**Background**

A firm rents crop-spraying drones to growers by the day. Many pilots, rough tracks and hasty landings wear its units hard. It needs a battery-driven quadcopter that sprays from a 10 litre tank and that its own depots can repair.

**Goals**

- Carry 10 kg of liquid. Weigh 18 kg with battery and empty tank.
- Give 600 N of full thrust, 150 N at each rotor.
- Hover for 8 minutes from a full tank with 20% of the charge left, at about 3200 W.
- Spray at 3 bar over a 4 m swath from 2 m height, and empty the tank in one flight.
- Leave no more than 0.3 L unusable at 15 degrees of tilt.
- Travel with propellers on in a space of 900 x 900 x 600 mm. One person makes it ready in 3 minutes without tools.
- Show the pilot the view ahead, sense obstacles and hold height over the crop.

**Constraints**

- 500 aircraft a year.
- Works cost of 3,500 euros at most, without battery.
- It takes the firm's existing pack: 44.4 V, 14 Ah, 4.2 kg, 225 x 166 x 83 mm without its switch cover, with a groove along each side and contacts in the tail.
- A touch-down at 0.5 m/s with a full tank does no damage. A nozzle takes a sideways knock of 50 N.
- Depots change legs and blades with hand tools.
- It works at 0 to 40 °C in spray mist and dust, and is hosed down daily.
- The maker has machining and assembly shops, and regular suppliers of castings, composites, circuit boards, sheet metal, forgings, mouldings in plastic and rubber, printed parts, tube work and finishes.

---

## What 28 kg asks of each arm

Take-off mass is 18 + 10 = 28 kg, or 275 N. As drawn it comes to 29.5 kg (last table), which adds 5% to the hover and landing loads below. Each rotor lifts 69 N in hover and 150 N at full thrust. I estimate that a 0.5 m/s touch-down gives about 4 g, so the four legs share 28 x 9.81 x 4 = 1.1 kN, or 275 N each on average. A full tank puts the centre of mass about 15 mm aft, and the legs stand 64 mm either side of the middle, so a rear leg takes 275 x (1 + 15 / 64) = 340 N.

## Propellers sized by the battery

Four fifths of the pack is 14 x 44.4 x 0.8 = 497 Wh. At 3200 W that lasts 9.3 minutes. Power for a given thrust rises as the propeller shrinks: 610 mm propellers would need about 4000 W and last 7.5 minutes. I take 762 mm.

The rotors stand 765 mm from the centre. The discs then begin 765 - 381 = 384 mm out, 25 mm beyond the satellite antennas on the arms.

The motors drive directly, without gears to wash or grease.

| Rotor | Needed | Available |
|---|---|---|
| Hover, about 3000 rpm | 800 W x 0.88 / 314 rad/s = 2.2 N m | 2.5 N m rated; 29.5 kg needs 2.4, so the motor's heat at 40 °C is to be tested |
| Full thrust, about 4500 rpm | 2.2 x 1.5² = 5.0 N m | 5 N m peak, for seconds |

At 110 rpm per volt, 4500 rpm takes 41 V before losses. A nearly flat pack gives 36 V and can't reach it. Two 6001 bearings carry the shaft; the lower one takes the thrust.

## Main choices

| Choice | Taken | Rejected |
|---|---|---|
| Fold place | 346 mm from the centre | At the body, 130 mm out: the same sideways fold puts opposite motors 1.2 m apart |
| Fold direction | Sideways, 134 degrees | Downward: the arm reaches 419 + 51 = 470 mm below a pivot 434 mm up |
| Arm tubes | Aluminium | Carbon is lighter, but the cost aim rules it out |
| Tank support | Braces between the legs | Under the body: landing loads from tank and battery would pass through arms and plates |
| Tank process | Rotational moulding | Blow moulding: too much tooling for 500 a year |

Folded, the aircraft measures 697 mm over the motors and about 770 mm over the stowed blades.

## Arms and centre frame

The arm tube is 30 x 1.5 mm, with a section modulus of 912 mm³. At the root clamp's outer edge, full thrust gives 150 N x 656 mm = 98 N m, or 108 MPa. 6061-T6 yields at about 276 MPa.

Split clamps hold the four tubes between two 3 mm plates. The plates' mid-planes are 41 mm apart, so each clamp presses on the top plate with 150 x 677 / 41 = 2.5 kN. That plate is a ring, 19 mm wide at its narrowest, and the power board lifts out through its 128 mm window.

## A fold without loose parts

Fork and tongue lap each other for 74 mm and turn on an M6 bolt 28.5 mm beside the arm's axis. A sleeve with an M36 x 1.5 thread draws a cone over both laps. The cone lies about 80 mm from the bolt and carries 150 x 419 / 80 = 790 N at full thrust.

Ten turns free a joint. The sleeve stays on the arm, and an O-ring keeps it from backing off. Friction washers under spring load hold the folded arm. The price is 40 turns to free all four arms.

Each blade turns on a steel bush and folds in along the arm.

## Tank, battery and landing gear

The tank hangs between the legs, with the battery in a trough on top. The pack's grooves run on the lips of a sheet tray. Floating contacts meet its tail, and a spring plunger holds it.

The tank holds an estimated 11.1 L, which leaves air over a full load. Its floor rises at 10 to 15 degrees from the outlet on all sides.

A leg is 16 x 2 mm tube with one knee. The skid lies 122 mm outboard of the leg's top, so if the tank gives no support, landing bends a rear leg with 340 N x 122 mm = 41 N m, or 151 MPa in the full tube. Foam sleeves meet the ground first; the skid fittings stand 6.5 mm above it.

## How the pieces are made

| Pieces | Material | Process and what it asks |
|---|---|---|
| Frame plates, tank shelves | 6061-T6 | Laser cut, flat |
| Battery tray, radar bracket | 5052-H32 | Laser cut and bent |
| Arm tubes, rails, ties, braces, skids, drop rods | 6061-T6 | Sawn tube; all but the drop rods drilled |
| Legs | 6061-T6 | Bent once, then drilled |
| Root and motor clamps, shelf seats | 6061-T6 | Sawn profile: one section, with holes and a few cuts added |
| Hinge fork, tongue, lock sleeve | 6061-T6 | Profile, turned; fork and tongue also milled |
| Motor base and bell, rod socket | 6061-T6 | Turned |
| Controller box, hub fork | 6061-T6 | Milled from two sides |
| Motor shaft, bushes | Stainless 303 | Turned; shaft journal ground |
| Hub plate | Stainless 304 | Laser cut |
| Blades, tees, rail clamps | PA6-GF30 | Injection moulded |
| Canopy, belly | ASA | Injection moulded |
| End caps | TPE | Injection moulded |
| Arm boots, camera seal | EPDM | Moulded |
| Canopy seal; skid sleeves | Foam | Die cut; moulded |
| Tank | HDPE | Rotationally moulded, with blind bosses for inserts |
| Power board | FR4 | Etched, heavy copper |

4,000 blades a year pay for moulds, and moulded nylon serves the cost aim better than carbon. Nylon twists more, so the blades are set 4.3 degrees steeper. All tees share two mouldings, because each joint uses two equal halves.

## Bought parts

Stators, magnet rings, motor controllers, bearings, avionics, camera with lamps, two radars, pump, flow meter, nozzles, hose fittings, tank neck and sump, battery socket, plunger and fasteners are bought.

## Leads and hoses

Two 6 AWG leads rise from the battery to the power board; hover draws 3200 / 44.4 = 72 A. Each arm has two 12 AWG leads and a signal lead in one loom inside the tubes. Folding takes about 60 mm of loom. Coils in the tubes store about 84 mm, and shock cords draw the slack back.

Liquid runs from the sump through pump and flow meter to four nozzles, one under each rotor. At each fold the hose hangs in a loop below the pivot.

## Assembly and depot work

1. Build the bottom plate with board and avionics, then add inner arms, top plate and belly.
2. Build both side frames and clamp them to the arms.
3. Dress the tank and bolt it to its shelves.
4. Build the outer arms with their motors, pin them to the forks and connect the leads.
5. Close the canopy, then fit propellers and battery.

A leg comes free after twelve screws in its four tees. Blades come out after two hub screws and two pivot screws.

## Check against the brief

The model that follows still lacks the motors' new winding, the parts that must carry its current, the motor leads' fuses, stronger legs and the pump's guard. These, the rod sockets' necks, the fit of the fleet's pack and the costing hold up its release.

| Target | Verdict |
|---|---|
| 10 kg of liquid | Met by volume: estimated 11.1 L |
| 18 kg with battery | Missed: the specification holds 18.0 kg, but the pieces add up to an estimated 18.9 kg, and leads and hoses add about 0.6 kg, which makes 19.5 kg. Aluminium and nylon cost this mass. Question to the buyer: will 19.5 kg do? Carbon arm tubes would save only about 0.4 kg, at a higher cost |
| 600 N | To be tested; missed near the end of the charge, at the latest when the pack falls below 41 V. The motors need a winding of more than 4500 / 36 = 125 rpm per volt, plus losses; it draws more current, at 36 V about 3200 x 1.5³ / 36 = 300 A in all, for which motors, controllers, leads, plugs, terminals and battery socket must be worked out again |
| 8 minutes, 3200 W | To be tested: 9.3 minutes by calculation, about 8.6 with the extra mass, which raises hover to about 3460 W; to hold 3200 W the mass must come down |
| 3 bar, 4 m swath, tank emptied | To be tested. At 3 bar the four size 02 tips pass 4 x 0.8 = 3.2 L/min, which empties 10 L in 3.1 minutes; the pump is specified for that flow at 4 bar, so 1 bar is left for valves and hoses |
| 0.3 L left at 15 degrees | To be tested: estimated 0.18 L at most |
| 900 x 900 x 600 mm | Met: about 770 mm across, 526 mm high |
| Ready in 3 minutes, no tools | No tools: met. Time: to be tested |
| View, obstacles, height | To be tested; camera and both radars are fitted |
| 0.5 m/s touch-down | Not shown. The full tube yields at about 7 g without the tank's support, but at the legs' upper peg holes 340 x 120 / 142 = 287 MPa passes yield at 4 g, if tank and tee take no share. The legs need a thicker wall there, or holes in the neutral plane; then to be tested, also on one skid first |
| 50 N on a nozzle | Not shown. Rod: 50 x 180 / 88 = 102 MPa. The rod socket's 6.2 mm neck would see 50 x 204 / 23.4 = 436 MPa, above yield, unless preload keeps its shoulder closed: work out the tightening torque or thicken the neck together with its M8 thread, which leaves it no room to grow. The rod's bonded joints: to be tested |
| Fleet battery | Met for width: 166 mm between tray walls 167 mm apart. The places of grooves and contacts are assumed, and the plunger needs a 6.4 mm hole in the pack's side: measure a fleet pack and fit tray, socket and plunger to it; whether the pack can give 300 A at 36 V: to be tested |
| Legs and blades by hand tools | Met. On the rear right leg the tank's leads must also be tied on again, and the compass clamped on with its two brass screws; a bonded compass would need glue at each change. After each change of this leg the depot checks the compass against the satellite heading |
| Mist, dust, washing, 0 to 40 °C | To be tested |
| 500 a year | Processes chosen for it; capacity to be tested |
| 3,500 euros | Not costed, which must be done before release; aluminium tube, moulded blades and shared tee halves serve it |

Two more weak spots stay open. The pump hangs under the tank without a guard and must get one. At full thrust, lead currents may turn the compass by an estimated 3 to 4 degrees, or up to 4 x 44.4 / 36 = 5 with a nearly flat pack, so two satellite antennas also give heading; the flight controller must correct the compass for current or follow the antennas.

The motor leads have no fuses, and a short in a worn loom could start a fire. Each arm's positive lead must get a fuse at the power board that opens only on a short and never at full thrust, because the aircraft falls if one rotor stops; its rating has to be worked out and tested.

design.py (build123d, millimetres) builds the pieces and their assembly, and ends with product, the parts list, where each made piece names the folder of its shop programs. Its other words: bodies: what moves as one, the first standing still; joins: how the copies of a body hold; joints: a tree, each at 0 in the pose drawn; stops: copies that meet at the end of a range; cables: drawn only; order: each copy with the way it comes from, and how far; show: about six seconds of the product at work; carries: the load of its use; yearly: how many are made in a year; spec: the ratings, loads, sizes and flows of such a product; drives: what moves each axis; tools: tool points with their payload; balances: it walks, flies, swims or balances. Part 1 of 4:

FILE: design.py
"""Ten litre spraying quadcopter: nose toward -y, four folding arms on the diagonals."""
from functools import cache
from math import acos, atan, atan2, cos, degrees, hypot, pi, radians, sin, sqrt, tan

from build123d import *


# ---------------------------------------------------------------- layout
ARM_Z = 434                       # arm axis above the floor
ROTOR_R = 765
ARM_ANGLES = (225, 315, 45, 135)
ARM_NAMES = ("front right", "front left", "rear left", "rear right")
QUARTERS = ((-1, -1), (1, -1), (1, 1), (-1, 1))
SPINS = (1, -1, 1, -1)            # 1: anticlockwise from above
CLEAR = {3: 3.4, 4: 4.5, 5: 5.5}  # clearance holes for screws
UP = (Align.CENTER, Align.CENTER, Align.MIN)
DOWN = (Align.CENTER, Align.CENTER, Align.MAX)

# ---------------------------------------------------------------- arm tubes and centre frame; heights from the arm axis
TUBE_D, TUBE_WALL = 30, 1.5
INNER_FROM, INNER_TO = 65, 332
OUTER_FROM, OUTER_TO = 434, 811
# Plates, root clamps, board and avionics
CLAMP_R, CLAMP_L, CLAMP_W, CLAMP_H, CLAMP_GAP = 88, 42, 48, 19, 0.5
CLAMP_BOLT, CLAMP_STATIONS, CLAMP_THREAD, PLATE_THREAD = 19.5, (-16, 16), 10, 7.5
FLOOR_T, FLOOR_HALF, FLOOR_END, FLOOR_NOSE, FLOOR_WINDOW = 3, 95, 122, 35, (60, 100)
ROOT_DOWEL_L = 8                  # through the lower clamp into tube and bottom plate: it sets the arm's roll and reach
TOP_T, TOP_WAIST, TOP_REACH, TOP_ARM, TOP_WINDOW_D = 3, 83, 110, 25, 128   # the power board lifts out through the window; the ring round it takes the frame's twist in yaw
GLAND_Y, GLAND_D, GROMMET_D, MAIN_LEAD_Y, TANK_LEAD_Y, SIDE_HOLE_X = 94, 30, 22, 99.5, 88, -76
GROMMETS = ((0, MAIN_LEAD_Y), (SIDE_HOLE_X, 0))
# Leads: diameter and place, side by side from the battery and to the tank, and as y, z in an arm's braided loom
MAIN_D, MOTOR_LEAD_D, LOOM_D, COAX_D, COAX_Y = 8.5, 4, 9, 1.5, 8.5   # 6 AWG and 12 AWG
MAIN_LANES, TANK_LANES = ((MAIN_D, 4.4), (MAIN_D, -4.4)), [(d, 3.6 * (n - 2.5)) for n, d in enumerate((3, 2.4, 2, 2.4, 2.4, 2.4))]
DATA_D, DATA_LEAD_Y = 3, 106                                         # the battery's CAN lead, behind its main leads
LOOM_LANES = {"plus": (MOTOR_LEAD_D, 2.05, 0), "minus": (MOTOR_LEAD_D, -2.05, 0), "signal": (2, 0, -2.4)}
ARM_PLUG_L, ARM_PLUG_FLANGE, ARM_PLUG_WEB = 10, 2, 3
# The loom's slack lies in a coil in each tube: 84 mm in all, of which the fold takes about 60
COIL_R, COAX_R, COIL_PITCH, COIL_RUN = 8.8, 11, 80, 46
COILS = INNER_COIL, OUTER_COIL = (121, 1.75, 90), (451, 2.5, 270)   # from, turns, angle at the start
# A shock cord in each coil's core draws the slack back: 185 and 230 mm free, 236 and 296 fitted, about 18 N open and 25 N folded
CORD_D, LOOM_TIE_W = 4, 2.5
CORD_R = (LOOM_D + CORD_D) / 2
TUBE_PLUG_R = OUTER_COIL[0] + OUTER_COIL[1] * COIL_PITCH + COIL_RUN
BOARD_HALF, BOARD_T, BOARD_LIFT, BOARD_POSTS = 58, 2, 6, (80, 28)
DECK_SIZE, DECK_T, DECK_LIFT = (92, 48), 2, 16
BOARD_TOP = -CLAMP_H + BOARD_LIFT + BOARD_T
DECK_TOP = BOARD_TOP + DECK_LIFT + DECK_T
XT60_PITCH, XT60_PIN_HOLE, XT30_PITCH, LEG_HOLE = 7.2, 4.5, 5, 1.8
XT60_AT, XT60_SIZE, XT30_X, XT30_SIZE, PLUG_L = (15, 33), (8.2, 15.5, 16), 53, (5.2, 10.2, 10), 9
TERMINAL_X, TERMINAL_Y, TERMINAL_W, TERMINAL_H, TERMINAL_LEGS, TERMINAL_PITCH, TERMINAL_HOLE = 9, 49, 13, 10, 5, 2.54, 1.5
LUG_T, LUG_L, LUG_D, SPRING_WASHER_T = 1.8, 25, 10, 0.5
XT60S = [(sx * XT60_AT[0], sy * XT60_AT[1]) for sx, sy in QUARTERS]
TERMINALS = [(-TERMINAL_X, TERMINAL_Y), (TERMINAL_X, TERMINAL_Y)]
XT30S = [(-XT30_X, 0), (XT30_X, 0)]
CONTROLLER, POWER_MODULE, RECEIVER, SATELLITE_RECEIVER = (72, 46, 17), (24, 50, 14), (50, 34, 10), (40, 20, 10)
POWER_MODULE_X, SATELLITE_Y, RECEIVER_Z = 79, -71, DECK_TOP + CONTROLLER[2]

# ---------------------------------------------------------------- shells; heights from the arm axis
SHELL_WALL, RIM_Z, SEAL_T, SEAL_FREE, SEAL_W, LIP_H = 2.5, 20, 1, 1.5, 3, 1.5
RIM_HALF, RIM_END, RIM_NOSE, RIM_ROUND = 116, 133, 60, 12
# z, nose, tail, half width, half nose, half tail, length of the front and rear corners, rounding
CANOPY_ROWS = ((22.5, -133, 133, 116, 60, 60, 56, 56, 12), (28, -123, 131, 114, 57, 60, 52, 52, 16), (33.5, -105, 128, 110, 53, 59, 46, 47, 21),
               (39, -80, 123, 102, 48, 57, 38, 39, 26), (43, -56, 116, 91, 43, 53, 31, 31, 28), (46, -26, 104, 72, 36, 44, 22, 22, 28))
SCOOP_HALF, SCOOP_FROM, SCOOP_TO, SCOOP_Z, SCOOP_RISE, SCOOP_ROUND = 62, -40, 125, 39.5, 2.6, 22
BELLY_ROWS = ((RIM_Z, 0), (-22, 6), (-45, 20))   # z, inset from the rim
FLANK_X, FLANK_HALF, FLANK_TOP, FLANK_DRAFT = 103, 54, 16, 4
LID_SCREWS, LID_BOSS_D, LID_PILOT, LID_HOLE_TOP = (217, 72), 6.5, 2.4, 30
WELLS, WELL_D = ((-28, -74), (28, -74), (-28, 78), (28, 78)), 8
WINDOW, WINDOW_Z, CAMERA_FACE, CAMERA_SEAL_T, CAMERA_SEAL_L = (104, 25), -0.5, (100, 21), 2.5, 6
BOOT_R, BOOT_T, BOOT_HALF, BOOT_BORE, BOOT_SQUEEZE = 130, 8, 19, 28.5, 0.4
CAMERA_Y, CAMERA_DEPTH, CAMERA_SCREWS, LAMP_X = -131, 27, ((-16, -95), (16, -95)), 36

# ---------------------------------------------------------------- fold; lengths along the arm from the pivot
FOLD_R, PIN_Y, FOLD_ANGLE = 346, 28.5, 134
HINGE_D, HINGE_BORE, SOCKET_D, FORK_FROM, FORK_D = 39, 26, 30.2, -46, 37
KNUCKLE_HALF, KNUCKLE_Y, KNUCKLE_ROUND, CHEEK_Z, SLOT_FLOOR = 12, 36.5, 10, 18, 21
PAD_Z, PAD_HALF, STUD_D = 21, 7, 6
WAISTS, WAIST_D = ((40, 56), (62, 66)), 36.5
CONE_FROM, LAP_END, CONE_D, LAP_GAP = 74, 86, 37, 0.3
EYE_R, EYE_HALF, HEEL_L, RIB_Y, RIB_END = 7, 10, 9, 41, 38
FRICTION_T, SLIDER_D, SLIDER_L, SLOT_PLAY = 1.5, 11, 7, 0.6   # friction washers and the bush that presses them
DISC_T, DISC_FITTED = 1.5, 1.85                               # two DIN 6796 washers, 2.0 high when free, keep 2.5 kN on the bush
SLIDER_Z = EYE_HALF + FRICTION_T
SLOT_TOP = SLIDER_Z + SLOT_PLAY
GUIDE_XS, GUIDE_L, GUIDE_BORE = (4, 13), 8, 20                # the loom's guides in fork and tongue
LINER_D, LINER_BORE, LINER_L = 25.4, 22.2, 60                 # a tube in the tongue shuts the loom off from the lap's faces
RELIEF_FROM, THREAD_FROM, TONGUE_END, RELIEF_D = 99, 102, 128, 33.8
LOCK_D, LOCK_PITCH, LOCK_TRAVEL = 36, 1.5, 15      # M36 x 1.5
LOCK_OVER, LOCK_UNDER = 0.15, 0.08                 # cut so much over in the sleeve and under on the tongue: 6H after hard anodising, on 6g
O_RING = (33.5, 2)                                 # in the thread's relief; squeezed by a fifth, it keeps the sleeve from backing off
SLEEVE_D, SLEEVE_END_D, SLEEVE_BAND, FLUTES, FLUTE_R, FLUTE_DEPTH = 46, 43, 5, 12, 4, 1.2
FORK_BOLTS, FORK_BOLT_L, PIN_HOLE = (-37, -22), 5, 6.1                 # the bolts end flush with the tube's bore
DOWEL_X, DOWEL_Z, DOWEL_D, DOWEL_L, DOWEL_HOLE = 94, 13.3, 4, 5, 3.98   # and so do the dowels, one above and one below

# ---------------------------------------------------------------- power unit; x from the rotor axis, z from the arm axis
MOUNT_FROM, MOUNT_TO, MOUNT_D, MOUNT_HALF, MOUNT_TOP, MOUNT_FLANGE = -68, 46, 35, 27, 18, 2.5
EAR_T, SLIT, ROD_PAD_Z, ROD_PAD_HALF, ROD_PAD_L, ROD_STUD = 5, 2, -26, 7, 20, 8
MOUNT_SCREW_XS, MOUNT_SCREW_Y, LEAD_PORT_X, LEAD_PORT_D, LEAD_PORT_L = (-60, 39), 22, -45, 20, 6
BOX_FROM, BOX_TOP, BOX_ROOF, BOX_ROUND, HUMP_TO, HUMP_TOP = -73, 36, 6, 8, -52, 40
POCKET_FROM, POCKET_TO, POCKET_HALF, POCKET_ROUND, BAY_FROM, BAY_TO, BAY_HALF = -53, 32, 24, 4.4, -65, 42, 15
FIN_SLOTS, FIN_PITCH, FIN_SLOT_W, FIN_DEPTH = 7, 6.5, 4, 4
ESC_SIZE, ESC_SCREWS, ESC_NOTCH = (62, 42, 9), (53, 33), (8, 24)   # screwed to the finned box on thermal paste
ESC_Z = BOX_TOP - BOX_ROOF - ESC_SIZE[2]
# Inside of the motor
BEARING_BORE, BEARING_D, BEARING_W, BEARING_ZS = 12, 28, 8, (41, 55)   # 6001
PILOT_D, PILOT_H, BASE_D, BASE_T, STEP_D, BOSS_D, SHOULDER_D = 34, 1.5, 92, 2, 52, 36, 24
BASE_PCD, BASE_SINK_D, BASE_SINK, PHASE_X, PHASE_D = 44, 8.2, 2.5, -35, 15
VENT_D, VENT_R, VENT_ANGLES = 10, 36, (65, 90, 115, -65, -90, -115)   # air comes in beside the box and leaves under the bell's rim
STATOR_D, STATOR_H, STATOR_Z, SLOTS, POLES = 81, 20, 41, 36, 40
MAGNET_BORE, RING_D, RING_Z, RING_H = 82, 92, 40, 22
BELL_D, BELL_FROM, BELL_WEB, BELL_TOP, BELL_CHAMFER = 96, 39, 64.5, 70, 2.5
BELL_SEAM, BELL_SEAM_D = (62, 63), 95
SHAFT_HEAD_D, SHAFT_HEAD_H, SHAFT_PRESS, SHAFT_SHORT = 16, 2.5, 0.04, 0.5   # the shaft ends short, so that its screw clamps inner rings, spacer and shim
JOURNAL_D, SEAT_D, FLOAT_D = BEARING_BORE + 0.005, BEARING_D - 0.01, BEARING_D + 0.02   # k5; M7 below, which takes the thrust; H7 above
PRELOAD_FITTED, PRELOAD_FREE, PRELOAD_T, PRELOAD_WAVES = 1.5, 1.9, 0.5, 3   # a wave washer sets the preload on the upper outer ring, which slides in its seat and is then bonded
BOSS_TOP = BEARING_ZS[1] + BEARING_W
LARGE_WASHER = (5.3, 15, 1.2)   # DIN 9021 M5, under the shaft's screw

# ---------------------------------------------------------------- propeller
PROP_R, PROP_PITCH, PIVOT_R, FOLD_AHEAD, FOLD_BACK = 381, 229, 32, 92, 86
HUB_W, HUB_BASE, HUB_GAP, HUB_BLOCK, HUB_PLATE_T, HUB_SCREW_R, HUB_EYE = 26, 6, 11, 17.5, 2, 14, 10
HUB_WAIST, HUB_WAIST_R = 8.5, 7
LUG_R, WEB_T, COLLAR_D, ROOT_T, BUSH_D, SHIM_D, SHIM_T, EDGE_T, CAMBER = 14, 6, 17, 9.3, 10, 20, 0.5, 0.8, 0.025
LUG_MIDDLE, LUG_FACE = (15, 38, 6), (10, 13, 10)   # the lug runs out in the blade as a wedge: its shoulder, its end, half its end's width
# Glass-filled nylon twists under load: the blade is thicker than a carbon one and set steeper by RIGGING degrees
RIGGING = 4.3
# radius, leading edge, trailing edge, thickness, share of the pitch angle
BLADE_ROWS = ((43, 13, -13, 5.7, 0), (58, 15, -20, 6, 0.22), (72, 18, -31, 6.1, 0.52), (86, 21, -42, 6.1, 0.84), (102, 22, -48, 6, 1), (130, 21, -45, 5.7, 1),
              (170, 20, -39, 5.4, 1), (215, 18, -33, 5, 1), (260, 17, -27, 4.4, 1), (305, 15, -22, 3.7, 1), (345, 13, -17, 2.9, 1), (PROP_R, 12, -13, 2.1, 1))
BLADE_Z = BELL_TOP + HUB_BASE + HUB_GAP - SHIM_T - ROOT_T / 2   # a wave washer in the 0.7 left below keeps a stowed blade where it is put

# ---------------------------------------------------------------- spray heads; z from the arm axis
ROD_D, ROD_WALL, ROD_TOP, ROD_END = 12, 1, -34, -178
ROD_SOCKET_D, ROD_SOCKET_END, STUD_L, DOG_D, DOG_L = 17, -50, 10.5, 5.5, 2.5
NOZZLE_TOP, NOZZLE_VALVE, NOZZLE_CAP, NOZZLE_TIP, NOZZLE_INLET = -164, -192, -213, -230, (-20, -174)
UNION_AT, UNION_SLOPE, UNION_L = (-34, -56), 36, 32
HOSE_D, FEED_D, SUCTION_D, TIE_RS = 6, 8, 10, (250, 540, 640)
LOOP_HALF, LOOP_Z = 50, -44   # at the fold the hose hangs in a loop under the pivot, clear of its nut
PUSH_IN, PUSH_WALL, PUSH_REACH = 13, 3, 19   # push-in fittings: depth of the socket, its wall, mouth from a tee's centre

# ---------------------------------------------------------------- landing gear
GEAR_D, GEAR_WALL, LEG_WALL, RAIL_X, RAIL_HALF, LEG_Y = 16, 1.5, 2, 137, 104, 64
LEG_LEAN, SHIN_LEAN, THIGH, KNEE_R, TIE_AT, BRACE_AT = 7, 34, 290, 66, 46, 255
SKID_HALF, FOOT_D, FOOT_L, FOOT_END = 216, 25, 118, 5
FOOT_SOLE = 5   # more foam under the skid than beside it: the tees stand 6.5 above the floor, and stay off it to 8 g
SHIN = (ARM_Z - THIGH * cos(radians(LEG_LEAN)) - FOOT_D / 2 - FOOT_SOLE) / cos(radians(SHIN_LEAN))
TEE_WALL, TEE_RUN, TEE_BRANCH, TEE_BOLT, SPLIT_GAP, TEE_FLANGE, DRAFT = 3, 19, 26, 14.5, 0.25, 4, 2
TEE_BOSS, SADDLE_BOSS = (2.5, 6.6, 10), (3.6, 9, 15.5)   # pilot hole, diameter, height
PEG_D, PEG_L, PEG_HOLE, PEG_BRANCH, PEG_RAIL, END_PLAY = 5.8, 2.5, 6, 18, 94, 0.5   # pegs in the tees and rail clamps
TEE_BACK, TEE_EAR, EAR_BOLT = 10.5, (11, 19), (6, -TEE_BOLT)   # a leg tee has an ear for two more screws behind the leg
LEG_PIN_UP, LEG_PIN_L, LEG_PIN_PLAY = 11.5, 22, 0.2            # a brace's tee hangs on a pin that crosses the leg in its neutral plane
SADDLE_FROM, SADDLE_TO, SADDLE_RAIL, SADDLE_FLANGE = 144, 196, 84, 4.75
SADDLE_ARM_BOLTS, SADDLE_BOLT_Y, SADDLE_RAIL_BOLTS = (158, 185), 22, ((122, 91), (152, 96))
(TIE_X, TIE_Z), (BRACE_X, BRACE_Z) = [(RAIL_X + down * sin(radians(LEG_LEAN)), ARM_Z - down * cos(radians(LEG_LEAN))) for down in (TIE_AT, BRACE_AT)]
SHELF_T, SHELF_IN, SHELF_OUT, SHELF_HALF, SHELF_TAB, SHELF_BOLT_Y = 3, 113, 146, 70, 30, 20
SEAT_W, SEAT_H, SEAT_L, SEAT_GAP = 24, 10, 56, 1   # the shelf's seats on the brace
BUNDLE_D, BUNDLE_TIES = 8, (120, 200)               # the tank's leads on the rear right leg
COMPASS_AT, COMPASS_D, COMPASS_L = 80, 14, 40       # below that leg's knee, 300 mm and more from the board and from the battery's and motors' leads
# Its saddle's ears and the clamp: half width, length, gap to the tube's middle, height of ears and clamp; the screws are brass, which doesn't turn the compass
COMPASS_HALF, COMPASS_GRIP, COMPASS_GAP, COMPASS_EAR, COMPASS_BACK, COMPASS_BOLT, COMPASS_SCREW = 17, 14, 0.5, 7, 11, 13, (3, 12)

# ---------------------------------------------------------------- tank and what it carries; heights from the floor
TANK_TOP, TANK_DECK, TANK_FLOOR, TANK_SEAM, TANK_WALL, TANK_ROUND, POCKET_RIM, TANK_DRAFT = 268, 252, 89, 215, 3, 9, 6, 2
TANK_PLAN = ((-80, -165), (80, -165), (138, -97), (138, 150), (70, 245), (-70, 245))
TANK_SLOPES = ((215, 32), (166, 40), (166, 40), (172, 36), (192, 44))   # for each side: the height at which it turns in, and how far
# The battery lies in a trough between two shoulders, which hold the air over a full load
TROUGH_HALF, TROUGH_END, TROUGH_MOUTH, TROUGH_FLARE, TROUGH_DRAFT, POCKET_ROUND_IN = 92, 138, -85, 60, 10, 4
GRIP_HALF, GRIP_Y, GRIP_DEPTH = 36, -80, 15   # a hollow for the hand, under the battery's handle
NICHE_HALF, NICHE_Y, NICHE_TOP, LEDGE_X, LEDGE_HALF = 56, -106, 205, 108, 82
NUT_D, NUT_L, NUT_KNURL, NUT_FLANGE, NUT_FLANGE_D = 8, 11, 8.1, 1, 13   # blind bosses in the unbroken wall, and their M5 inserts
# Holes over the inserts take up 1.5% of their pitch, for the moulding's scatter and for heat; tray and shelves have thick washers
WIDE_HOLE, SHELF_SLOT, UNIT_HOLE, THICK_WASHER = 7.5, 10, 6.5, (5.3, 15, 2)   # DIN 7349 M5
LEDGE_Z = BRACE_Z + SEAT_H + SHELF_T + NUT_FLANGE
LEDGE_NUTS, TRAY_NUTS = (242, 116), (132, 150)
FILLER_Y, FILLER_D, OUTLET_AT, OUTLET_D, OUTLET_DROP = 200, 50, (35, -12), 16, 12
# From a small flat round the outlet the floor rises on all sides: direction and degrees
SUMP_HALF, FLOOR_RISES = 22, (((0, -1), 10), ((0, 1), 15), ((-1, 0), 10), ((1, 0), 15))
PUMP_STEP_Y, PUMP_STEP_Z, PUMP_STEP_LEAN, PUMP_STEP_RISE = 106, 138, 40, 10          # the pump hangs in a step under the tail, which drains forward
PUMP_AT, PUMP_NUTS, PUMP_DROP, PUMP_HEAD_X = (-5, 148), (60, 62), 28, 63
RADAR_Z, RADAR_SIZE, RADAR_NUTS, RADAR_NUT_Z = 151, (96, 74, 28), (68, 36), 7
RADOME_T, RADAR_RIBS, RADAR_SINK_D, RADAR_SINK = 2.5, 5, 11, 8
BRACKET_T, BRACKET_W, BRACKET_TOP, BRACKET_DROP, BRACKET_FOOT, FOOT_SCREWS = 2, 84, 36, 71, 48, (50, 28)
TRAY_T, TRAY_HALF, TRAY_FROM, TRAY_TO, TRAY_H, TRAY_LIP = 2, 85.5, -96, 102, 22, 11
UPSTAND_Y, UPSTAND_HALF, UPSTAND_H, SOCKET_Z, SOCKET_NOSE, SOCKET_SCREW_X = 110, 70, 54, 34, (36, 16), 25
BUFFER_X, BUFFER_Z, BUFFER_D, BUFFER_T = 56, 14, 10, 3                    # the battery's end stop
TRAY_SLOTS, TRAY_SLOT, TRAY_SLOT_PITCH, TRAY_NOTCH = 5, (100, 14), 26, (100, 12)
LATCH_Y, LATCH_Z, LATCH_HOLE, LATCH_D, LATCH_BITE, LATCH_TRAVEL = -80, 40, 10, 6, 6, 7.5
LATCH_TAB, LATCH_TAB_TOP, LIP_RELIEF = 32, 50, 4                          # the wall rises to carry the plunger
BATTERY_HALF, BATTERY_FROM, BATTERY_TO, BATTERY_H, BUMPER_L = 83, -118, UPSTAND_Y - BUFFER_T, 83, 24
TRAY_Z = TANK_DECK + NUT_FLANGE

# ---------------------------------------------------------------- standard parts
BUTTON_HEADS = {3: (5.7, 1.65, 2), 4: (7.6, 2.2, 2.5), 5: (9.5, 2.75, 3), 6: (10.5, 3.3, 4)}   # ISO 7380: diameter, height, key
LOCKNUTS = {4: (7, 3.2, 5), 6: (10, 5.2, 7)}                                                    # ISO 10511: across flats, hexagon, overall
SCREWS = {"Board screw": (3, 30), "Belly screw": (3, 6), "Camera screw": (3, 6), "Terminal screw": (6, 10), "Fold bolt": (6, 50), "Controller screw": (3, 14),
          "Blanking screw": (6, 8), "Clamp screw": (4, 30), "Box screw": (4, 10), "Base screw": (4, 8), "Shaft screw": (5, 10), "Hub screw": (4, 25), "Pivot screw": (5, 18),
          "Root screw": (4, 30), "Plate screw": (4, 8), "Shelf bolt": (4, 30), "Tray screw": (5, 12), "Tank screw": (5, 12), "Pump screw": (5, 12), "Radar screw": (5, 30),
          "Ground radar screw": (4, 8), "Socket screw": (3, 8)}
NUTS = {"Fold nut": 6, "Shelf nut": 4}
TAPPING_SCREWS = {"Canopy screw": (2.9, 13), "Tee screw": (2.9, 13), "Ear screw": (2.9, 13), "Rail screw": (4.2, 19)}


# ================================================================ sketches and bodies that several pieces share
def outline(points, radius=0, plane=Plane.XY):
    """A polygon with rounded corners."""
    with BuildSketch() as sketch:
        with BuildLine():
            Polyline(*points, close=True)
        make_face()
        if radius:
            fillet(sketch.vertices(), radius)
    face = sketch.face()
    return plane * (face if face.normal_at().Z > 0 else -face)


def half_section(points):
    """(radius, z) points, to be revolved about Z."""
    return outline(points, plane=Plane.XZ)


def arm_section(points):
    """(radius, x) points, to be revolved about X."""
    return outline([(x, r) for r, x in points])


def both_sides(points):
    return [*points, *[(-x, y) for x, y in reversed(points)]]


def grid(size, centre=(0, 0)):
    return [(centre[0] + i * size[0] / 2, centre[1] + j * size[1] / 2) for j in (-1, 1) for i in (-1, 1)]


def swung(x, y, angle):
    return x * cos(radians(angle)) - y * sin(radians(angle)), x * sin(radians(angle)) + y * cos(radians(angle))


def octagon(half, radius):
    return outline([swung(half, half * tan(pi / 8), 45 * k) for k in range(8)], radius)


def tube(d, wall, length):
    with BuildPart() as part:
        Cylinder(d / 2, length, align=UP)
        Cylinder(d / 2 - wall, length, align=UP, mode=Mode.SUBTRACT)
    return part.part


def bore(at, along, d, depth):
    """A drilled hole's room, from a point along a direction."""
    return Solid.make_cylinder(d / 2, depth, Plane(origin=at, z_dir=along))


# ================================================================ canopy and belly
def shell_plan(z, nose, tail, half, half_nose, half_tail, front, rear, radius, inset=0):
    side = inset * tan(pi / 8)
    right = [(half_nose - side, nose + inset), (half - inset, nose + front + side), (half - inset, tail - rear - side), (half_tail - side, tail - inset)]
    return outline(both_sides(right), radius, Plane.XY.offset(z))


def rim_plan(z, inset=0, radius=RIM_ROUND):
    corner = RIM_HALF - RIM_NOSE
    return shell_plan(z, -RIM_END, RIM_END, RIM_HALF, RIM_NOSE, RIM_NOSE, corner, corner, radius, inset)


def scoop(grow):
    """The shallow panel in the crown, which runs out toward the tail."""
    floor = Plane((0, SCOOP_FROM, SCOOP_Z - grow)).rotated((SCOOP_RISE, 0, 0))
    half, length = SCOOP_HALF + grow / 2, SCOOP_TO - SCOOP_FROM
    return Solid.extrude_taper(outline(both_sides([(half, -grow / 2), (half - 4, length + 30)]), SCOOP_ROUND, floor), floor.z_dir * 12, -30)


@cache
def canopy_skin():
    with BuildPart() as part:
        loft([shell_plan(*row) for row in CANOPY_ROWS])
        extrude(rim_plan(RIM_Z + SEAL_T), LIP_H)
        add(scoop(0), mode=Mode.SUBTRACT)
    return part.part


@cache
def canopy_room():
    """The inside of the canopy."""
    with BuildPart() as part:
        loft([shell_plan(row[0] - SHELL_WALL + 0.3, *row[1:], inset=1.8) for row in CANOPY_ROWS])
        add(scoop(SHELL_WALL), mode=Mode.SUBTRACT)
    return part.part


def canopy_bosses():
    with BuildPart() as part:
        with Locations(*[(x, y, FLANK_TOP + SHELL_WALL) for x, y in grid(LID_SCREWS)]):
            Cone(LID_BOSS_D / 2 - 0.3, LID_BOSS_D / 2, 14, align=UP)
            Cone(LID_PILOT / 2 + 0.05, LID_PILOT / 2 - 0.05, LID_HOLE_TOP - FLANK_TOP - SHELL_WALL, align=UP, mode=Mode.SUBTRACT)
        split(bisect_by=Plane((LID_SCREWS[0] / 2, 0, 31.5), z_dir=(1, 0, 1.4)), keep=Keep.BOTTOM)
        split(bisect_by=Plane((-LID_SCREWS[0] / 2, 0, 31.5), z_dir=(-1, 0, 1.4)), keep=Keep.BOTTOM)
    return part.part


def make_canopy():
    with BuildPart() as part:
        add(canopy_skin())
        add(canopy_room(), mode=Mode.SUBTRACT)
        add(canopy_bosses())
    return part.part


def boot_plan(half, top):
    """A U, seen along the arm."""
    with BuildSketch() as sketch:
        with BuildLine():
            Polyline((-half, 0), (-half - top * tan(radians(DRAFT)), top), (half + top * tan(radians(DRAFT)), top), (half, 0))
            ThreePointArc((half, 0), (0, -half), (-half, 0))
        make_face()
    return sketch.face()


def belly_body(wall):
    """The belly as a solid; with a wall, the room inside it."""
    (top, _), (knee, knee_in), (floor, floor_in) = BELLY_ROWS
    rows = [(top, wall), (knee + wall / 3, knee_in + wall), (floor + wall, floor_in + wall / 2)]
    with BuildPart() as part:
        loft([rim_plan(z, inset, RIM_ROUND - wall) for z, inset in rows], ruled=True)
        for side in (0, 180):
            flank = [swung(x, y, side) for x, y in ((FLANK_X - wall, -FLANK_HALF + 5 - wall), (FLANK_X + 30, -FLANK_HALF - 15 - wall), (FLANK_X + 30, FLANK_HALF + 15 + wall), (FLANK_X - wall, FLANK_HALF - 5 + wall))]
            extrude(outline(flank, 0, Plane.XY.offset(FLANK_TOP + wall)), 70, dir=(0, 0, -1), taper=-FLANK_DRAFT / 2, mode=Mode.SUBTRACT)
        with Locations(*[(x, y, -CLAMP_H - FLOOR_T - SHELL_WALL + wall) for x, y in WELLS]):
            Cone(WELL_D / 2 + wall + 1, WELL_D / 2 + wall, 30, align=DOWN, mode=Mode.SUBTRACT)
    return part.part


def belly_notches():
    return [Solid.extrude(Rot(0, 0, angle) * (Plane.YZ.offset(BOOT_R - 6) * boot_plan(BOOT_HALF, RIM_Z + 1)), (*swung(16, 0, angle), 0)) for angle in ARM_ANGLES]


def belly_window():
    wall = Plane((0, -RIM_END + 10, WINDOW_Z), x_dir=(1, 0, 0), z_dir=(0, -1, 0))
    return Solid.extrude_taper(outline(grid(WINDOW)[:2] + grid(WINDOW)[:1:-1], 5, wall), (0, -12, 0), -1)


def belly_holes():
    floor = BELLY_ROWS[-1][0]
    return [bore((0, GLAND_Y, floor), (0, 0, 1), GLAND_D, SHELL_WALL),
            *[bore((x, y, -CLAMP_H - FLOOR_T), (0, 0, -1), CLEAR[3], SHELL_WALL) for x, y in WELLS],
            *[bore((x, y, FLANK_TOP), (0, 0, 1), CLEAR[3], SHELL_WALL) for x, y in grid(LID_SCREWS)]]


def make_belly():
    with BuildPart() as part:
        add(belly_body(0))
        add(belly_body(SHELL_WALL), mode=Mode.SUBTRACT)
        add([*belly_notches(), belly_window(), *belly_holes()], mode=Mode.SUBTRACT)
    return part.part


def make_canopy_seal():
    with BuildPart() as part:
        extrude(rim_plan(0), SEAL_FREE)
        extrude(rim_plan(0, SEAL_W, RIM_ROUND - SEAL_W), SEAL_FREE, mode=Mode.SUBTRACT)
    return part.part


def make_arm_boot():
    with BuildPart() as part:
        extrude(boot_plan(BOOT_HALF + BOOT_SQUEEZE, RIM_Z), BOOT_T, dir=(0, 0, 1))
        Cylinder(BOOT_BORE / 2, BOOT_T, align=UP, mode=Mode.SUBTRACT)
    return part.part


def make_camera_seal():
    with BuildPart() as part:
        with BuildSketch():
            RectangleRounded(*[side + 2 * CAMERA_SEAL_T for side in CAMERA_FACE], 3 + CAMERA_SEAL_T)
            RectangleRounded(*CAMERA_FACE, 3, mode=Mode.SUBTRACT)
        extrude(amount=CAMERA_SEAL_L)
    return part.part


# ================================================================ centre frame
LOWER_SCREWS, UPPER_SCREWS = ([swung(CLAMP_R + z, side * CLAMP_BOLT, angle) for angle in ARM_ANGLES for z in CLAMP_STATIONS] for side in (-1, 1))
FLOOR_TAPPED = [*grid(BOARD_POSTS), *WELLS, *CAMERA_SCREWS]


def make_bottom_plate():
    shoulder = FLOOR_END + FLOOR_NOSE - FLOOR_HALF
    with BuildPart() as part:
        with BuildSketch():
            add(outline(both_sides([(FLOOR_NOSE, -FLOOR_END), (FLOOR_HALF, -shoulder), (FLOOR_HALF, shoulder), (FLOOR_NOSE, FLOOR_END)]), 6))
            with Locations(*LOWER_SCREWS, *UPPER_SCREWS):
                Circle(CLEAR[4] / 2, mode=Mode.SUBTRACT)
            with PolarLocations(CLAMP_R, 4, ARM_ANGLES[0]):
                Circle((DOWEL_D + 0.2) / 2, mode=Mode.SUBTRACT)
            with Locations(*GROMMETS):
                Circle(GROMMET_D / 2, mode=Mode.SUBTRACT)
            RectangleRounded(*FLOOR_WINDOW, 12, mode=Mode.SUBTRACT)
        extrude(amount=FLOOR_T)
        with Locations(*FLOOR_TAPPED):
            Cylinder(3 / 2, FLOOR_T, align=UP, mode=Mode.SUBTRACT)   # M3
    return part.part


def make_top_plate():
    root = TOP_WAIST * sqrt(2) - TOP_ARM
    star = [swung(r, y, 45 + 90 * k) for k in range(4) for r, y in ((root, -TOP_ARM), (TOP_REACH, -TOP_ARM), (TOP_REACH, TOP_ARM), (root, TOP_ARM))]
    with BuildPart() as part:
        with BuildSketch():
            add(outline(star, 4))
            Circle(TOP_WINDOW_D / 2, mode=Mode.SUBTRACT)
            with Locations(*LOWER_SCREWS, *UPPER_SCREWS):
                Circle(CLEAR[4] / 2, mode=Mode.SUBTRACT)
        extrude(amount=TOP_T)
    return part.part


def half_block(wide, gap, high, d):
    """The extrusion for half of a split block round a tube."""
    with BuildSketch() as sketch:
        add(outline(both_sides([(wide / 2, gap), (wide / 2, high)]), 1))
        Circle(d / 2, mode=Mode.SUBTRACT)
    return sketch.face()


def make_root_clamp():
    """The tube lies along z. One side passes the screws that close the clamp; the other is tapped for them, and from outside for the plate's."""
    holes = [(CLAMP_BOLT, 0, CLEAR[4], CLAMP_H), (-CLAMP_BOLT, 0, 3.3, CLAMP_H), (-CLAMP_BOLT, CLAMP_GAP, 4, CLAMP_THREAD), (-CLAMP_BOLT, CLAMP_H - PLATE_THREAD, 4, PLATE_THREAD)]   # M4
    with BuildPart() as part:
        extrude(half_block(CLAMP_W, CLAMP_GAP, CLAMP_H, TUBE_D), CLAMP_L / 2, both=True)
        add([bore((x, y, z), (0, 1, 0), d, depth) for x, y, d, depth in holes for z in CLAMP_STATIONS], mode=Mode.SUBTRACT)
        add(bore((0, 0, 0), (0, 1, 0), DOWEL_HOLE, CLAMP_H), mode=Mode.SUBTRACT)
    return part.part


def make_controller_plate():
    with BuildPart() as part:
        with BuildSketch():
            RectangleRounded(*DECK_SIZE, 6)
            with Locations(*grid(BOARD_POSTS)):
                Circle(CLEAR[3] / 2, mode=Mode.SUBTRACT)
        extrude(amount=DECK_T)
    return part.part


def make_power_board():
    with BuildPart() as part:
        extrude(octagon(BOARD_HALF, 0), BOARD_T)
        with Locations(*grid(BOARD_POSTS)):
            Cylinder(3.2 / 2, BOARD_T, align=UP, mode=Mode.SUBTRACT)
        with Locations(*TERMINALS), GridLocations(TERMINAL_PITCH, TERMINAL_PITCH, TERMINAL_LEGS, TERMINAL_LEGS):
            Cylinder(TERMINAL_HOLE / 2, BOARD_T, align=UP, mode=Mode.SUBTRACT)
        with Locations(*XT30S), GridLocations(1, XT30_PITCH, 1, 2):
            Cylinder(LEG_HOLE / 2, BOARD_T, align=UP, mode=Mode.SUBTRACT)
        with Locations(*XT60S), GridLocations(1, XT60_PITCH, 1, 2):
            Cylinder(XT60_PIN_HOLE / 2, BOARD_T, align=UP, mode=Mode.SUBTRACT)
    return part.part


# ================================================================ arms and folds
INNER_HOLES = [x - INNER_FROM for x in (CLAMP_R, *[FOLD_R + bolt for bolt in FORK_BOLTS])]   # in the underside: the root's dowel and the fork's bolts


def make_inner_tube():
    with BuildPart() as part:
        add(tube(TUBE_D, TUBE_WALL, INNER_TO - INNER_FROM), rotation=(0, 90, 0))
        with Locations(*[(x, 0) for x in INNER_HOLES]):
            Cylinder(4.1 / 2, TUBE_D, align=DOWN, mode=Mode.SUBTRACT)
    return part.part


OUTER_HOLES = [(FOLD_R + DOWEL_X - OUTER_FROM, 1, DOWEL_D + 0.1, TUBE_D), (ROTOR_R + LEAD_PORT_X - OUTER_FROM, 1, LEAD_PORT_D, TUBE_D / 2),
               (ROTOR_R - OUTER_FROM, -1, DOG_D + 0.2, TUBE_D / 2)]   # x, side, diameter, depth


def make_outer_tube():
    with BuildPart() as part:
        add(tube(TUBE_D, TUBE_WALL, OUTER_TO - OUTER_FROM), rotation=(0, 90, 0))
        add([bore((x, 0, side * TUBE_D / 2), (0, 0, -side), d, depth) for x, side, d, depth in OUTER_HOLES], mode=Mode.SUBTRACT)
    return part.part


def fork_profile():
    """The extrusion that the fork is cut from: a ring, two cheeks and two antenna pads."""
    with BuildSketch() as sketch:
        Circle(HINGE_D / 2)
        Rectangle(2 * PAD_HALF, 2 * PAD_Z)
        Rectangle(KNUCKLE_Y, 2 * CHEEK_Z, align=(Align.MIN, Align.CENTER))
        with Locations((SLOT_FLOOR, -SLIDER_Z)):
            Rectangle(KNUCKLE_Y, SLIDER_Z + SLOT_TOP, align=Align.MIN, mode=Mode.SUBTRACT)
        Circle(HINGE_BORE / 2, mode=Mode.SUBTRACT)
    return sketch.face()


def tongue_profile():
    """The extrusion that the tongue is cut from: a ring with one rib."""
    with BuildSketch() as sketch:
        Circle(HINGE_D / 2)
        Rectangle(RIB_Y, 2 * EYE_HALF, align=(Align.MIN, Align.CENTER))
        Circle(HINGE_BORE / 2, mode=Mode.SUBTRACT)
    return sketch.face()


def turned_away(contour, radius=45):
    """What the lathe takes off outside a contour of (radius, x)."""
    return arm_section([*contour, (radius, contour[-1][1]), (radius, contour[0][1])])


def socket_contour(mouth, floor):
    way = 1 if floor > mouth else -1
    return [(SOCKET_D / 2 + 0.5, mouth), (SOCKET_D / 2, mouth + way * 0.5), (SOCKET_D / 2, floor), (HINGE_BORE / 2, floor)]


FORK_BARREL = [(FORK_D / 2 - 0.5, FORK_FROM), (FORK_D / 2, FORK_FROM + 0.5), (FORK_D / 2, -KNUCKLE_HALF)]
FORK_SOCKET = socket_contour(FORK_FROM, INNER_TO - FOLD_R)
TONGUE_SOCKET = socket_contour(TONGUE_END, OUTER_FROM - FOLD_R)
LAP = [*[(d / 2, x) for start, end in WAISTS for d, x in ((HINGE_D, start), (WAIST_D, start), (WAIST_D, end), (HINGE_D, end))], (HINGE_D / 2, CONE_FROM), (CONE_D / 2, LAP_END)]
LOCK_THREAD = [(LOCK_D / 2, LAP_END), (LOCK_D / 2, RELIEF_FROM), (RELIEF_D / 2, RELIEF_FROM), (RELIEF_D / 2, THREAD_FROM),
               (LOCK_D / 2, THREAD_FROM), (LOCK_D / 2, TONGUE_END - 1), (LOCK_D / 2 - 1, TONGUE_END)]
HEEL = [(x, y + PIN_Y) for x, y in (swung(PIN_Y - SLOT_FLOOR, -along, 270 - FOLD_ANGLE) for along in (0, HEEL_L))]   # lies on the slot's floor when folded
EYE_BACK = [(-EYE_R, PIN_Y), *HEEL, (EYE_R, HEEL[1][1]), (RIB_END, SLOT_FLOOR)]
TONGUE_FROM = -EYE_R - 1


def make_hinge_fork():
    with BuildPart() as part:
        extrude(Plane.YZ.offset(FORK_FROM) * fork_profile(), LAP_END - FORK_FROM, dir=(1, 0, 0))
        revolve(turned_away(FORK_BARREL), Axis.X, mode=Mode.SUBTRACT)
        revolve(turned_away([(HINGE_D / 2, KNUCKLE_HALF), *LAP]), Axis.X, mode=Mode.SUBTRACT)
        revolve(arm_section([*FORK_SOCKET, (HINGE_BORE / 2, FORK_FROM)]), Axis.X, mode=Mode.SUBTRACT)
        with Locations((KNUCKLE_HALF, 0, 0)):
            Box(LAP_END, HINGE_D, 2 * HINGE_D, align=(Align.MIN, Align.MIN, Align.CENTER), mode=Mode.SUBTRACT)
        fillet(part.edges().filter_by(Axis.Z).group_by(Axis.Y)[-1], KNUCKLE_ROUND)
        with Locations((0, PIN_Y)):
            Cylinder(PIN_HOLE / 2, CHEEK_Z, align=DOWN, mode=Mode.SUBTRACT)
            Cylinder(SLIDER_D / 2, CHEEK_Z, align=UP, mode=Mode.SUBTRACT)
        Cylinder(STUD_D / 2, 2 * PAD_Z, mode=Mode.SUBTRACT)   # M6
        with Locations(*[(x, 0) for x in FORK_BOLTS]):
            Cylinder(4 / 2, FORK_D, align=DOWN, mode=Mode.SUBTRACT)   # M4
    return part.part


def make_hinge_tongue():
    shoulder = KNUCKLE_HALF + LAP_GAP
    with BuildPart() as part:
        extrude(Plane.YZ.offset(TONGUE_FROM) * tongue_profile(), TONGUE_END - TONGUE_FROM, dir=(1, 0, 0))
        revolve(turned_away([(HINGE_D / 2, RIB_END), *LAP, *LOCK_THREAD]), Axis.X, mode=Mode.SUBTRACT)
        revolve(arm_section([*TONGUE_SOCKET, (HINGE_BORE / 2, TONGUE_END)]), Axis.X, mode=Mode.SUBTRACT)
        with BuildSketch():
            with BuildLine():
                Polyline((0, PIN_Y - EYE_R), (shoulder, PIN_Y - EYE_R), (shoulder, 0), (LAP_END + LAP_GAP, 0), (LAP_END + LAP_GAP, -HINGE_D),
                         (TONGUE_END, -HINGE_D), (TONGUE_END, SLOT_FLOOR), *reversed(EYE_BACK))
                RadiusArc(EYE_BACK[0], (0, PIN_Y - EYE_R), -EYE_R)
            make_face()
        extrude(amount=HINGE_D, both=True, mode=Mode.INTERSECT)
        with Locations((0, PIN_Y)):
            Cylinder(PIN_HOLE / 2, 2 * EYE_HALF, mode=Mode.SUBTRACT)
        with Locations((DOWEL_X, 0)):
            Cylinder(DOWEL_HOLE / 2, HINGE_D, mode=Mode.SUBTRACT)
    return part.part


SLIDER_R = SLIDER_D / 2 - 0.025
SLIDER = [(SLIDER_R - 0.3, 0), (SLIDER_R, 0.3), (SLIDER_R, SLIDER_L)]


def make_fold_bush():
    """Slides in the upper cheek, so that the bolt presses the eye between its washers and doesn't bend the fork."""
    with BuildPart() as part:
        revolve(half_section([*SLIDER, (PIN_HOLE / 2, SLIDER_L), (PIN_HOLE / 2, 0)]), Axis.Z)
    return part.part


def sleeve_profile():
    with BuildSketch() as sketch:
        Circle(SLEEVE_D / 2)
        with PolarLocations(SLEEVE_D / 2 + FLUTE_R - FLUTE_DEPTH, FLUTES):
            Circle(FLUTE_R, mode=Mode.SUBTRACT)
        Circle(TUBE_D / 2 + 1, mode=Mode.SUBTRACT)
    return sketch.face()


def sleeve_band(end, way):
    return [(SLEEVE_END_D / 2 - 0.5, end), (SLEEVE_END_D / 2, end + way * 0.5), (SLEEVE_END_D / 2, end + way * (SLEEVE_BAND - 2)), (SLEEVE_D / 2 + 0.5, end + way * SLEEVE_BAND)]


SLEEVE_BORE = [(HINGE_D / 2, CONE_FROM), (CONE_D / 2, LAP_END), (CONE_D / 2, THREAD_FROM), (LOCK_D / 2, THREAD_FROM), (LOCK_D / 2, TONGUE_END)]


def make_lock_sleeve():
    with BuildPart() as part:
        extrude(Plane.YZ.offset(CONE_FROM) * sleeve_profile(), TONGUE_END - CONE_FROM, dir=(1, 0, 0))
        for end, way in ((CONE_FROM, 1), (TONGUE_END, -1)):
            revolve(turned_away(sleeve_band(end, way)), Axis.X, mode=Mode.SUBTRACT)
        revolve(arm_section([*SLEEVE_BORE, (0, TONGUE_END), (0, CONE_FROM)]), Axis.X, mode=Mode.SUBTRACT)
    return part.part


# ================================================================ power units
MOUNT_SCREWS = [(x, side * MOUNT_SCREW_Y) for side in (-1, 1) for x in MOUNT_SCREW_XS]
BASE_SCREWS = [swung(BASE_PCD / 2, 0, 45 + 90 * k) for k in range(4)]
VENTS = [swung(VENT_R, 0, angle) for angle in VENT_ANGLES]


def mount_profile():
    """A ring under a flange, with a block that the slit parts into a jaw and an ear, and a rib for the drop rod's pad."""
    with BuildSketch() as sketch:
        Circle(MOUNT_D / 2)
        add(outline(both_sides([(11, 12), (13, MOUNT_TOP - MOUNT_FLANGE), (MOUNT_HALF, MOUNT_TOP - MOUNT_FLANGE), (MOUNT_HALF, MOUNT_TOP)])))
        add(outline(both_sides([(ROD_PAD_HALF, ROD_PAD_Z), (ROD_PAD_HALF + 2, -TUBE_D / 2)])))
        with Locations((-MOUNT_HALF, MOUNT_TOP)):
            Rectangle(MOUNT_HALF - 10, MOUNT_TOP + SLIT / 2 + EAR_T, align=(Align.MIN, Align.MAX))
        Circle(TUBE_D / 2, mode=Mode.SUBTRACT)
    return sketch.face()


def make_motor_clamp():
    with BuildPart() as part:
        extrude(Plane.YZ.offset(MOUNT_FROM) * mount_profile(), MOUNT_TO - MOUNT_FROM, dir=(1, 0, 0))
        with Locations((MOUNT_FROM, 0)):
            Box(MOUNT_TO - MOUNT_FROM, MOUNT_HALF, SLIT, align=(Align.MIN, Align.MAX, Align.CENTER), mode=Mode.SUBTRACT)
        with Locations(*[(side * (ROD_PAD_L - MOUNT_FROM) / 2, 0, -MOUNT_D / 2) for side in (-1, 1)]):
            Box(-MOUNT_FROM, MOUNT_D, MOUNT_D, align=DOWN, mode=Mode.SUBTRACT)
        add([bore((x, y, MOUNT_TOP), (0, 0, -1), CLEAR[4], MOUNT_D) for x, y in MOUNT_SCREWS], mode=Mode.SUBTRACT)
        add(bore((LEAD_PORT_X, 0, 0), (0, 0, 1), LEAD_PORT_D, MOUNT_TOP), mode=Mode.SUBTRACT)
        add(bore((0, 0, 0), (0, 0, -1), ROD_STUD, -ROD_PAD_Z), mode=Mode.SUBTRACT)   # M8
    return part.part


def box_plan():
    return outline([(BOX_FROM, -MOUNT_HALF), (MOUNT_TO, -MOUNT_HALF), (MOUNT_TO, MOUNT_HALF), (BOX_FROM, MOUNT_HALF)], BOX_ROUND)


def box_pocket():
    half = [(BAY_FROM, BAY_HALF), (POCKET_FROM, BAY_HALF), (POCKET_FROM, POCKET_HALF), (POCKET_TO, POCKET_HALF), (POCKET_TO, BAY_HALF), (BAY_TO, BAY_HALF)]
    return outline([*half, *[(x, -y) for x, y in reversed(half)]], POCKET_ROUND)


FIN_YS = [(k - (FIN_SLOTS - 1) / 2) * FIN_PITCH for k in range(FIN_SLOTS)]
BOX_THREAD = 11

def make_controller_box():
    with BuildPart() as part:
        extrude(Pos(0, 0, MOUNT_TOP) * box_plan(), HUMP_TOP - MOUNT_TOP)
        with Locations((HUMP_TO, 0, BOX_TOP)):
            Box(MOUNT_TO - BOX_FROM, 3 * MOUNT_HALF, HUMP_TOP, align=(Align.MIN, Align.CENTER, Align.MIN), mode=Mode.SUBTRACT)
        with Locations(*[(HUMP_TO, y, HUMP_TOP - FIN_DEPTH) for y in FIN_YS]):
            Box(HUMP_TO - BOX_FROM, FIN_SLOT_W, FIN_DEPTH, align=(Align.MAX, Align.CENTER, Align.MIN), mode=Mode.SUBTRACT)
        extrude(Pos(0, 0, MOUNT_TOP) * box_pocket(), BOX_TOP - BOX_ROOF - MOUNT_TOP, mode=Mode.SUBTRACT)
        roof = [(0, 0, PILOT_D), (PHASE_X, 0, PHASE_D), *[(x, y, CLEAR[4]) for x, y in BASE_SCREWS], *[(x, y, 3) for x, y in grid(ESC_SCREWS)]]   # M3 for the controller
        add([bore((x, y, BOX_TOP), (0, 0, -1), d, BOX_ROOF) for x, y, d in roof], mode=Mode.SUBTRACT)
        add([bore((x, y, BOX_TOP - BOX_ROOF), (0, 0, 1), BASE_SINK_D, BASE_SINK) for x, y in BASE_SCREWS], mode=Mode.SUBTRACT)
        add([bore((x, y, MOUNT_TOP), (0, 0, 1), 4, BOX_THREAD) for x, y in MOUNT_SCREWS], mode=Mode.SUBTRACT)   # M4
        add([bore((x, y, MOUNT_TOP), (0, 0, 1), 3.3, BOX_THREAD + 2.5) for x, y in MOUNT_SCREWS], mode=Mode.SUBTRACT)
    return part.part


END_CAP = [(0, 2.5), (13, 2.5), (14, 5), (16, 5), (17.1, 4), (17.2, 0), (13.8, 0), (13.8, -7), (13, -8), (11.8, -8), (11.6, 0), (0, 0)]   # its face is sunk inside a rim


def make_end_cap():
    with BuildPart() as part:
        revolve(half_section(END_CAP), Axis.Z)
    return part.part


BASE_UNDER = [(PILOT_D / 2 - 0.35, BOX_TOP - PILOT_H), (PILOT_D / 2 - 0.05, BOX_TOP - PILOT_H + 0.3), (PILOT_D / 2 - 0.05, BOX_TOP), (BASE_D / 2, BOX_TOP)]
BASE_OVER = [(BOSS_D / 2 - 0.53, BOSS_TOP), (BOSS_D / 2 - 0.03, BOSS_TOP - 0.5), (BOSS_D / 2 - 0.03, STATOR_Z), (STEP_D / 2, STATOR_Z),
             (STEP_D / 2, BOX_TOP + BASE_T), (BASE_D / 2, BOX_TOP + BASE_T)]
LOWER_SEAT = [(BEARING_D / 2 + 0.4, BOX_TOP - PILOT_H), (SEAT_D / 2, BOX_TOP - PILOT_H + 0.4), (SEAT_D / 2, BEARING_ZS[0] + BEARING_W), (SHOULDER_D / 2, BEARING_ZS[0] + BEARING_W)]
PRELOAD_Z = BEARING_ZS[1] - PRELOAD_FITTED
UPPER_SEAT = [(BEARING_D / 2 + 0.4, BOSS_TOP), (FLOAT_D / 2, BOSS_TOP - 0.4), (FLOAT_D / 2, PRELOAD_Z), (SHOULDER_D / 2, PRELOAD_Z)]


def make_motor_base():
    with BuildPart() as part:
        revolve(half_section([*BASE_UNDER, *reversed(BASE_OVER), *UPPER_SEAT, *reversed(LOWER_SEAT)]), Axis.Z)
        add([bore((x, y, BOX_TOP), (0, 0, 1), 4, STATOR_Z - BOX_TOP) for x, y in BASE_SCREWS], mode=Mode.SUBTRACT)   # M4
        add(bore((PHASE_X, 0, BOX_TOP), (0, 0, 1), PHASE_D, BASE_T), mode=Mode.SUBTRACT)
        add([bore((x, y, BOX_TOP), (0, 0, 1), VENT_D, BASE_T) for x, y in VENTS], mode=Mode.SUBTRACT)
    return part.part


BELL_OUTSIDE = [(BELL_D / 2 - BELL_CHAMFER, BELL_TOP), (BELL_D / 2, BELL_TOP - BELL_CHAMFER), (BELL_D / 2, BELL_FROM)]
BELL_INSIDE = [(RING_D / 2 + 0.53, BELL_FROM), (RING_D / 2 + 0.03, BELL_FROM + 0.5), (RING_D / 2 + 0.03, RING_Z + RING_H), (RING_D / 2 - 2, RING_Z + RING_H),
               (RING_D / 2 - 2, BELL_WEB), (BEARING_BORE / 2, BELL_WEB), (BEARING_BORE / 2, BELL_TOP)]
HUB_SCREWS = [(0, -HUB_SCREW_R), (0, HUB_SCREW_R)]
PIVOTS = [(0, -PIVOT_R), (0, PIVOT_R)]


def make_motor_bell():
    # Balanced with its magnet ring and shaft, by resin inside the rim
    with BuildPart() as part:
        revolve(half_section([*BELL_OUTSIDE, *BELL_INSIDE]), Axis.Z)
        with Locations((0, 0, BELL_SEAM[0])):
            add(make_ring(BELL_SEAM_D, BELL_D + 2, BELL_SEAM[1] - BELL_SEAM[0]), mode=Mode.SUBTRACT)
        add([bore((x, y, BELL_WEB), (0, 0, 1), 4, BELL_TOP - BELL_WEB) for x, y in HUB_SCREWS], mode=Mode.SUBTRACT)   # M4
    return part.part


JOURNAL_R, SEAT_R, SHAFT_THREAD = JOURNAL_D / 2, (BEARING_BORE + SHAFT_PRESS) / 2, 12
SHAFT_END = BEARING_ZS[0] + SHAFT_SHORT
SHAFT = [(JOURNAL_R - 0.5, SHAFT_END), (JOURNAL_R, SHAFT_END + 0.5), (JOURNAL_R, BELL_WEB), (SEAT_R, BELL_WEB + 0.5), (SEAT_R, BELL_TOP),
         (SHAFT_HEAD_D / 2 - 0.03, BELL_TOP), (SHAFT_HEAD_D / 2 - 0.03, BELL_TOP + SHAFT_HEAD_H - 0.4), (SHAFT_HEAD_D / 2 - 0.43, BELL_TOP + SHAFT_HEAD_H)]


def make_motor_shaft():
    with BuildPart() as part:
        revolve(half_section([(0, SHAFT[0][1]), *SHAFT, (0, SHAFT[-1][1])]), Axis.Z)
        add([bore((0, 0, SHAFT_END), (0, 0, 1), d, depth) for d, depth in ((5, SHAFT_THREAD), (4.2, SHAFT_THREAD + 3))], mode=Mode.SUBTRACT)   # M5
    return part.part


# ================================================================ propellers
def hub_plan():
    with BuildSketch() as sketch:
        SlotCenterToCenter(2 * PIVOT_R, HUB_W, rotation=90)
    return sketch.face()


def make_hub_fork():
    with BuildPart() as part:
        extrude(hub_plan(), HUB_BASE)
        Box(HUB_W, 2 * HUB_BLOCK, HUB_BASE + HUB_GAP, align=UP)
        Cylinder(SHAFT_HEAD_D / 2, SHAFT_HEAD_H + 0.5, align=UP, mode=Mode.SUBTRACT)
        holes = [(0, 0, HUB_EYE), *[(x, y, CLEAR[4]) for x, y in HUB_SCREWS], *[(x, y, 5) for x, y in PIVOTS]]   # M5 at the pivots
        add([bore((x, y, 0), (0, 0, 1), d, HUB_BASE + HUB_GAP) for x, y, d in holes], mode=Mode.SUBTRACT)
    return part.part


def make_hub_plate():
    with BuildPart() as part:
        with BuildSketch():
            add(hub_plan())
            with Locations(*grid((2 * (HUB_WAIST + HUB_WAIST_R), PIVOT_R))):
                Circle(HUB_WAIST_R, mode=Mode.SUBTRACT)
            Circle(HUB_EYE / 2 + 1, mode=Mode.SUBTRACT)
            with Locations(*HUB_SCREWS):
                Circle(CLEAR[4] / 2, mode=Mode.SUBTRACT)
            with Locations(*PIVOTS):
                Circle(5.2 / 2, mode=Mode.SUBTRACT)
        extrude(amount=HUB_PLATE_T)
    return part.part


BUSH_BORE = 5.1
BUSH = [(BUSH_D / 2 - 0.3, HUB_GAP), (BUSH_D / 2, HUB_GAP - 0.3), (BUSH_D / 2, 0)]


def make_pivot_bush():
    with BuildPart() as part:
        revolve(half_section([*BUSH, (BUSH_BORE / 2, 0), (BUSH_BORE / 2, HUB_GAP)]), Axis.Z)
    return part.part


def chord_line(radius, lead, trail, thickness, share):
    """Leading and trailing edge of a row, from the pivot."""
    rise = tan(share * (atan(PROP_PITCH / (2 * pi * radius)) + radians(RIGGING)))
    return Vector(radius - PIVOT_R, lead, (lead - 3 * share) * rise), Vector(radius - PIVOT_R, trail, (trail - 3 * share) * rise + 0.03 * (lead - trail - 23) * share)


def foil_point(row, s, side):
    """A point at the share s of the chord: on the back (1), the mean line (0) or the face (-1) of a NACA four-digit section."""
    nose, tail = chord_line(*row)
    thickness, camber = row[3], CAMBER * row[4] * (nose - tail).length
    half = 5 * (thickness - EDGE_T / 3) * (0.2969 * sqrt(s) - 0.126 * s - 0.3516 * s ** 2 + 0.2843 * s ** 3 - 0.1036 * s ** 4) + EDGE_T / 2 * s
    return nose + (tail - nose) * s + Vector(0, 0, 4 * camber * s * (1 - s) + side * half)


def aerofoil(row):
    """A cambered section with a blunt trailing edge."""
    shares = [(k / 7) ** 2 for k in range(8)]
    points = [*[foil_point(row, s, 1) for s in shares[:0:-1]], *[foil_point(row, s, -1) for s in shares]]
    return Face(Wire([Edge.make_spline(points, parameters=list(range(len(points)))), Edge.make_line(points[-1], points[0])]))


def lug_plan(z, shoulder, end, half):
    r = LUG_R - abs(z) * tan(radians(DRAFT))
    with BuildSketch() as sketch:
        with BuildLine():
            Polyline((0, r), (shoulder, r), (end, half), (end, -half), (shoulder, -r), (0, -r))
            ThreePointArc((0, -r), (-r, 0), (0, r))
        make_face()
    return Pos(0, 0, z) * sketch.face()


@cache
def make_blade_ccw():
    """The two blades of a rotor are paired by mass to 0.1 g."""
    with BuildPart() as part:
        loft([aerofoil(row) for row in BLADE_ROWS])
        loft([lug_plan(-WEB_T / 2, *LUG_FACE), lug_plan(0, *LUG_MIDDLE), lug_plan(WEB_T / 2, *LUG_FACE)], ruled=True)
        with Locations(Rot(0, 0, 0), Rot(180, 0, 0)):   # a collar round the eye, on both faces
            Cone(COLLAR_D / 2 + 0.4, COLLAR_D / 2, ROOT_T / 2, align=UP)
        Cylinder(BUSH_D / 2 + 0.1, ROOT_T, mode=Mode.SUBTRACT)
    return part.part


def make_blade_cw():
    with BuildPart() as part:
        add(make_blade_ccw())
        mirror(about=Plane.XZ, mode=Mode.REPLACE)
    return part.part
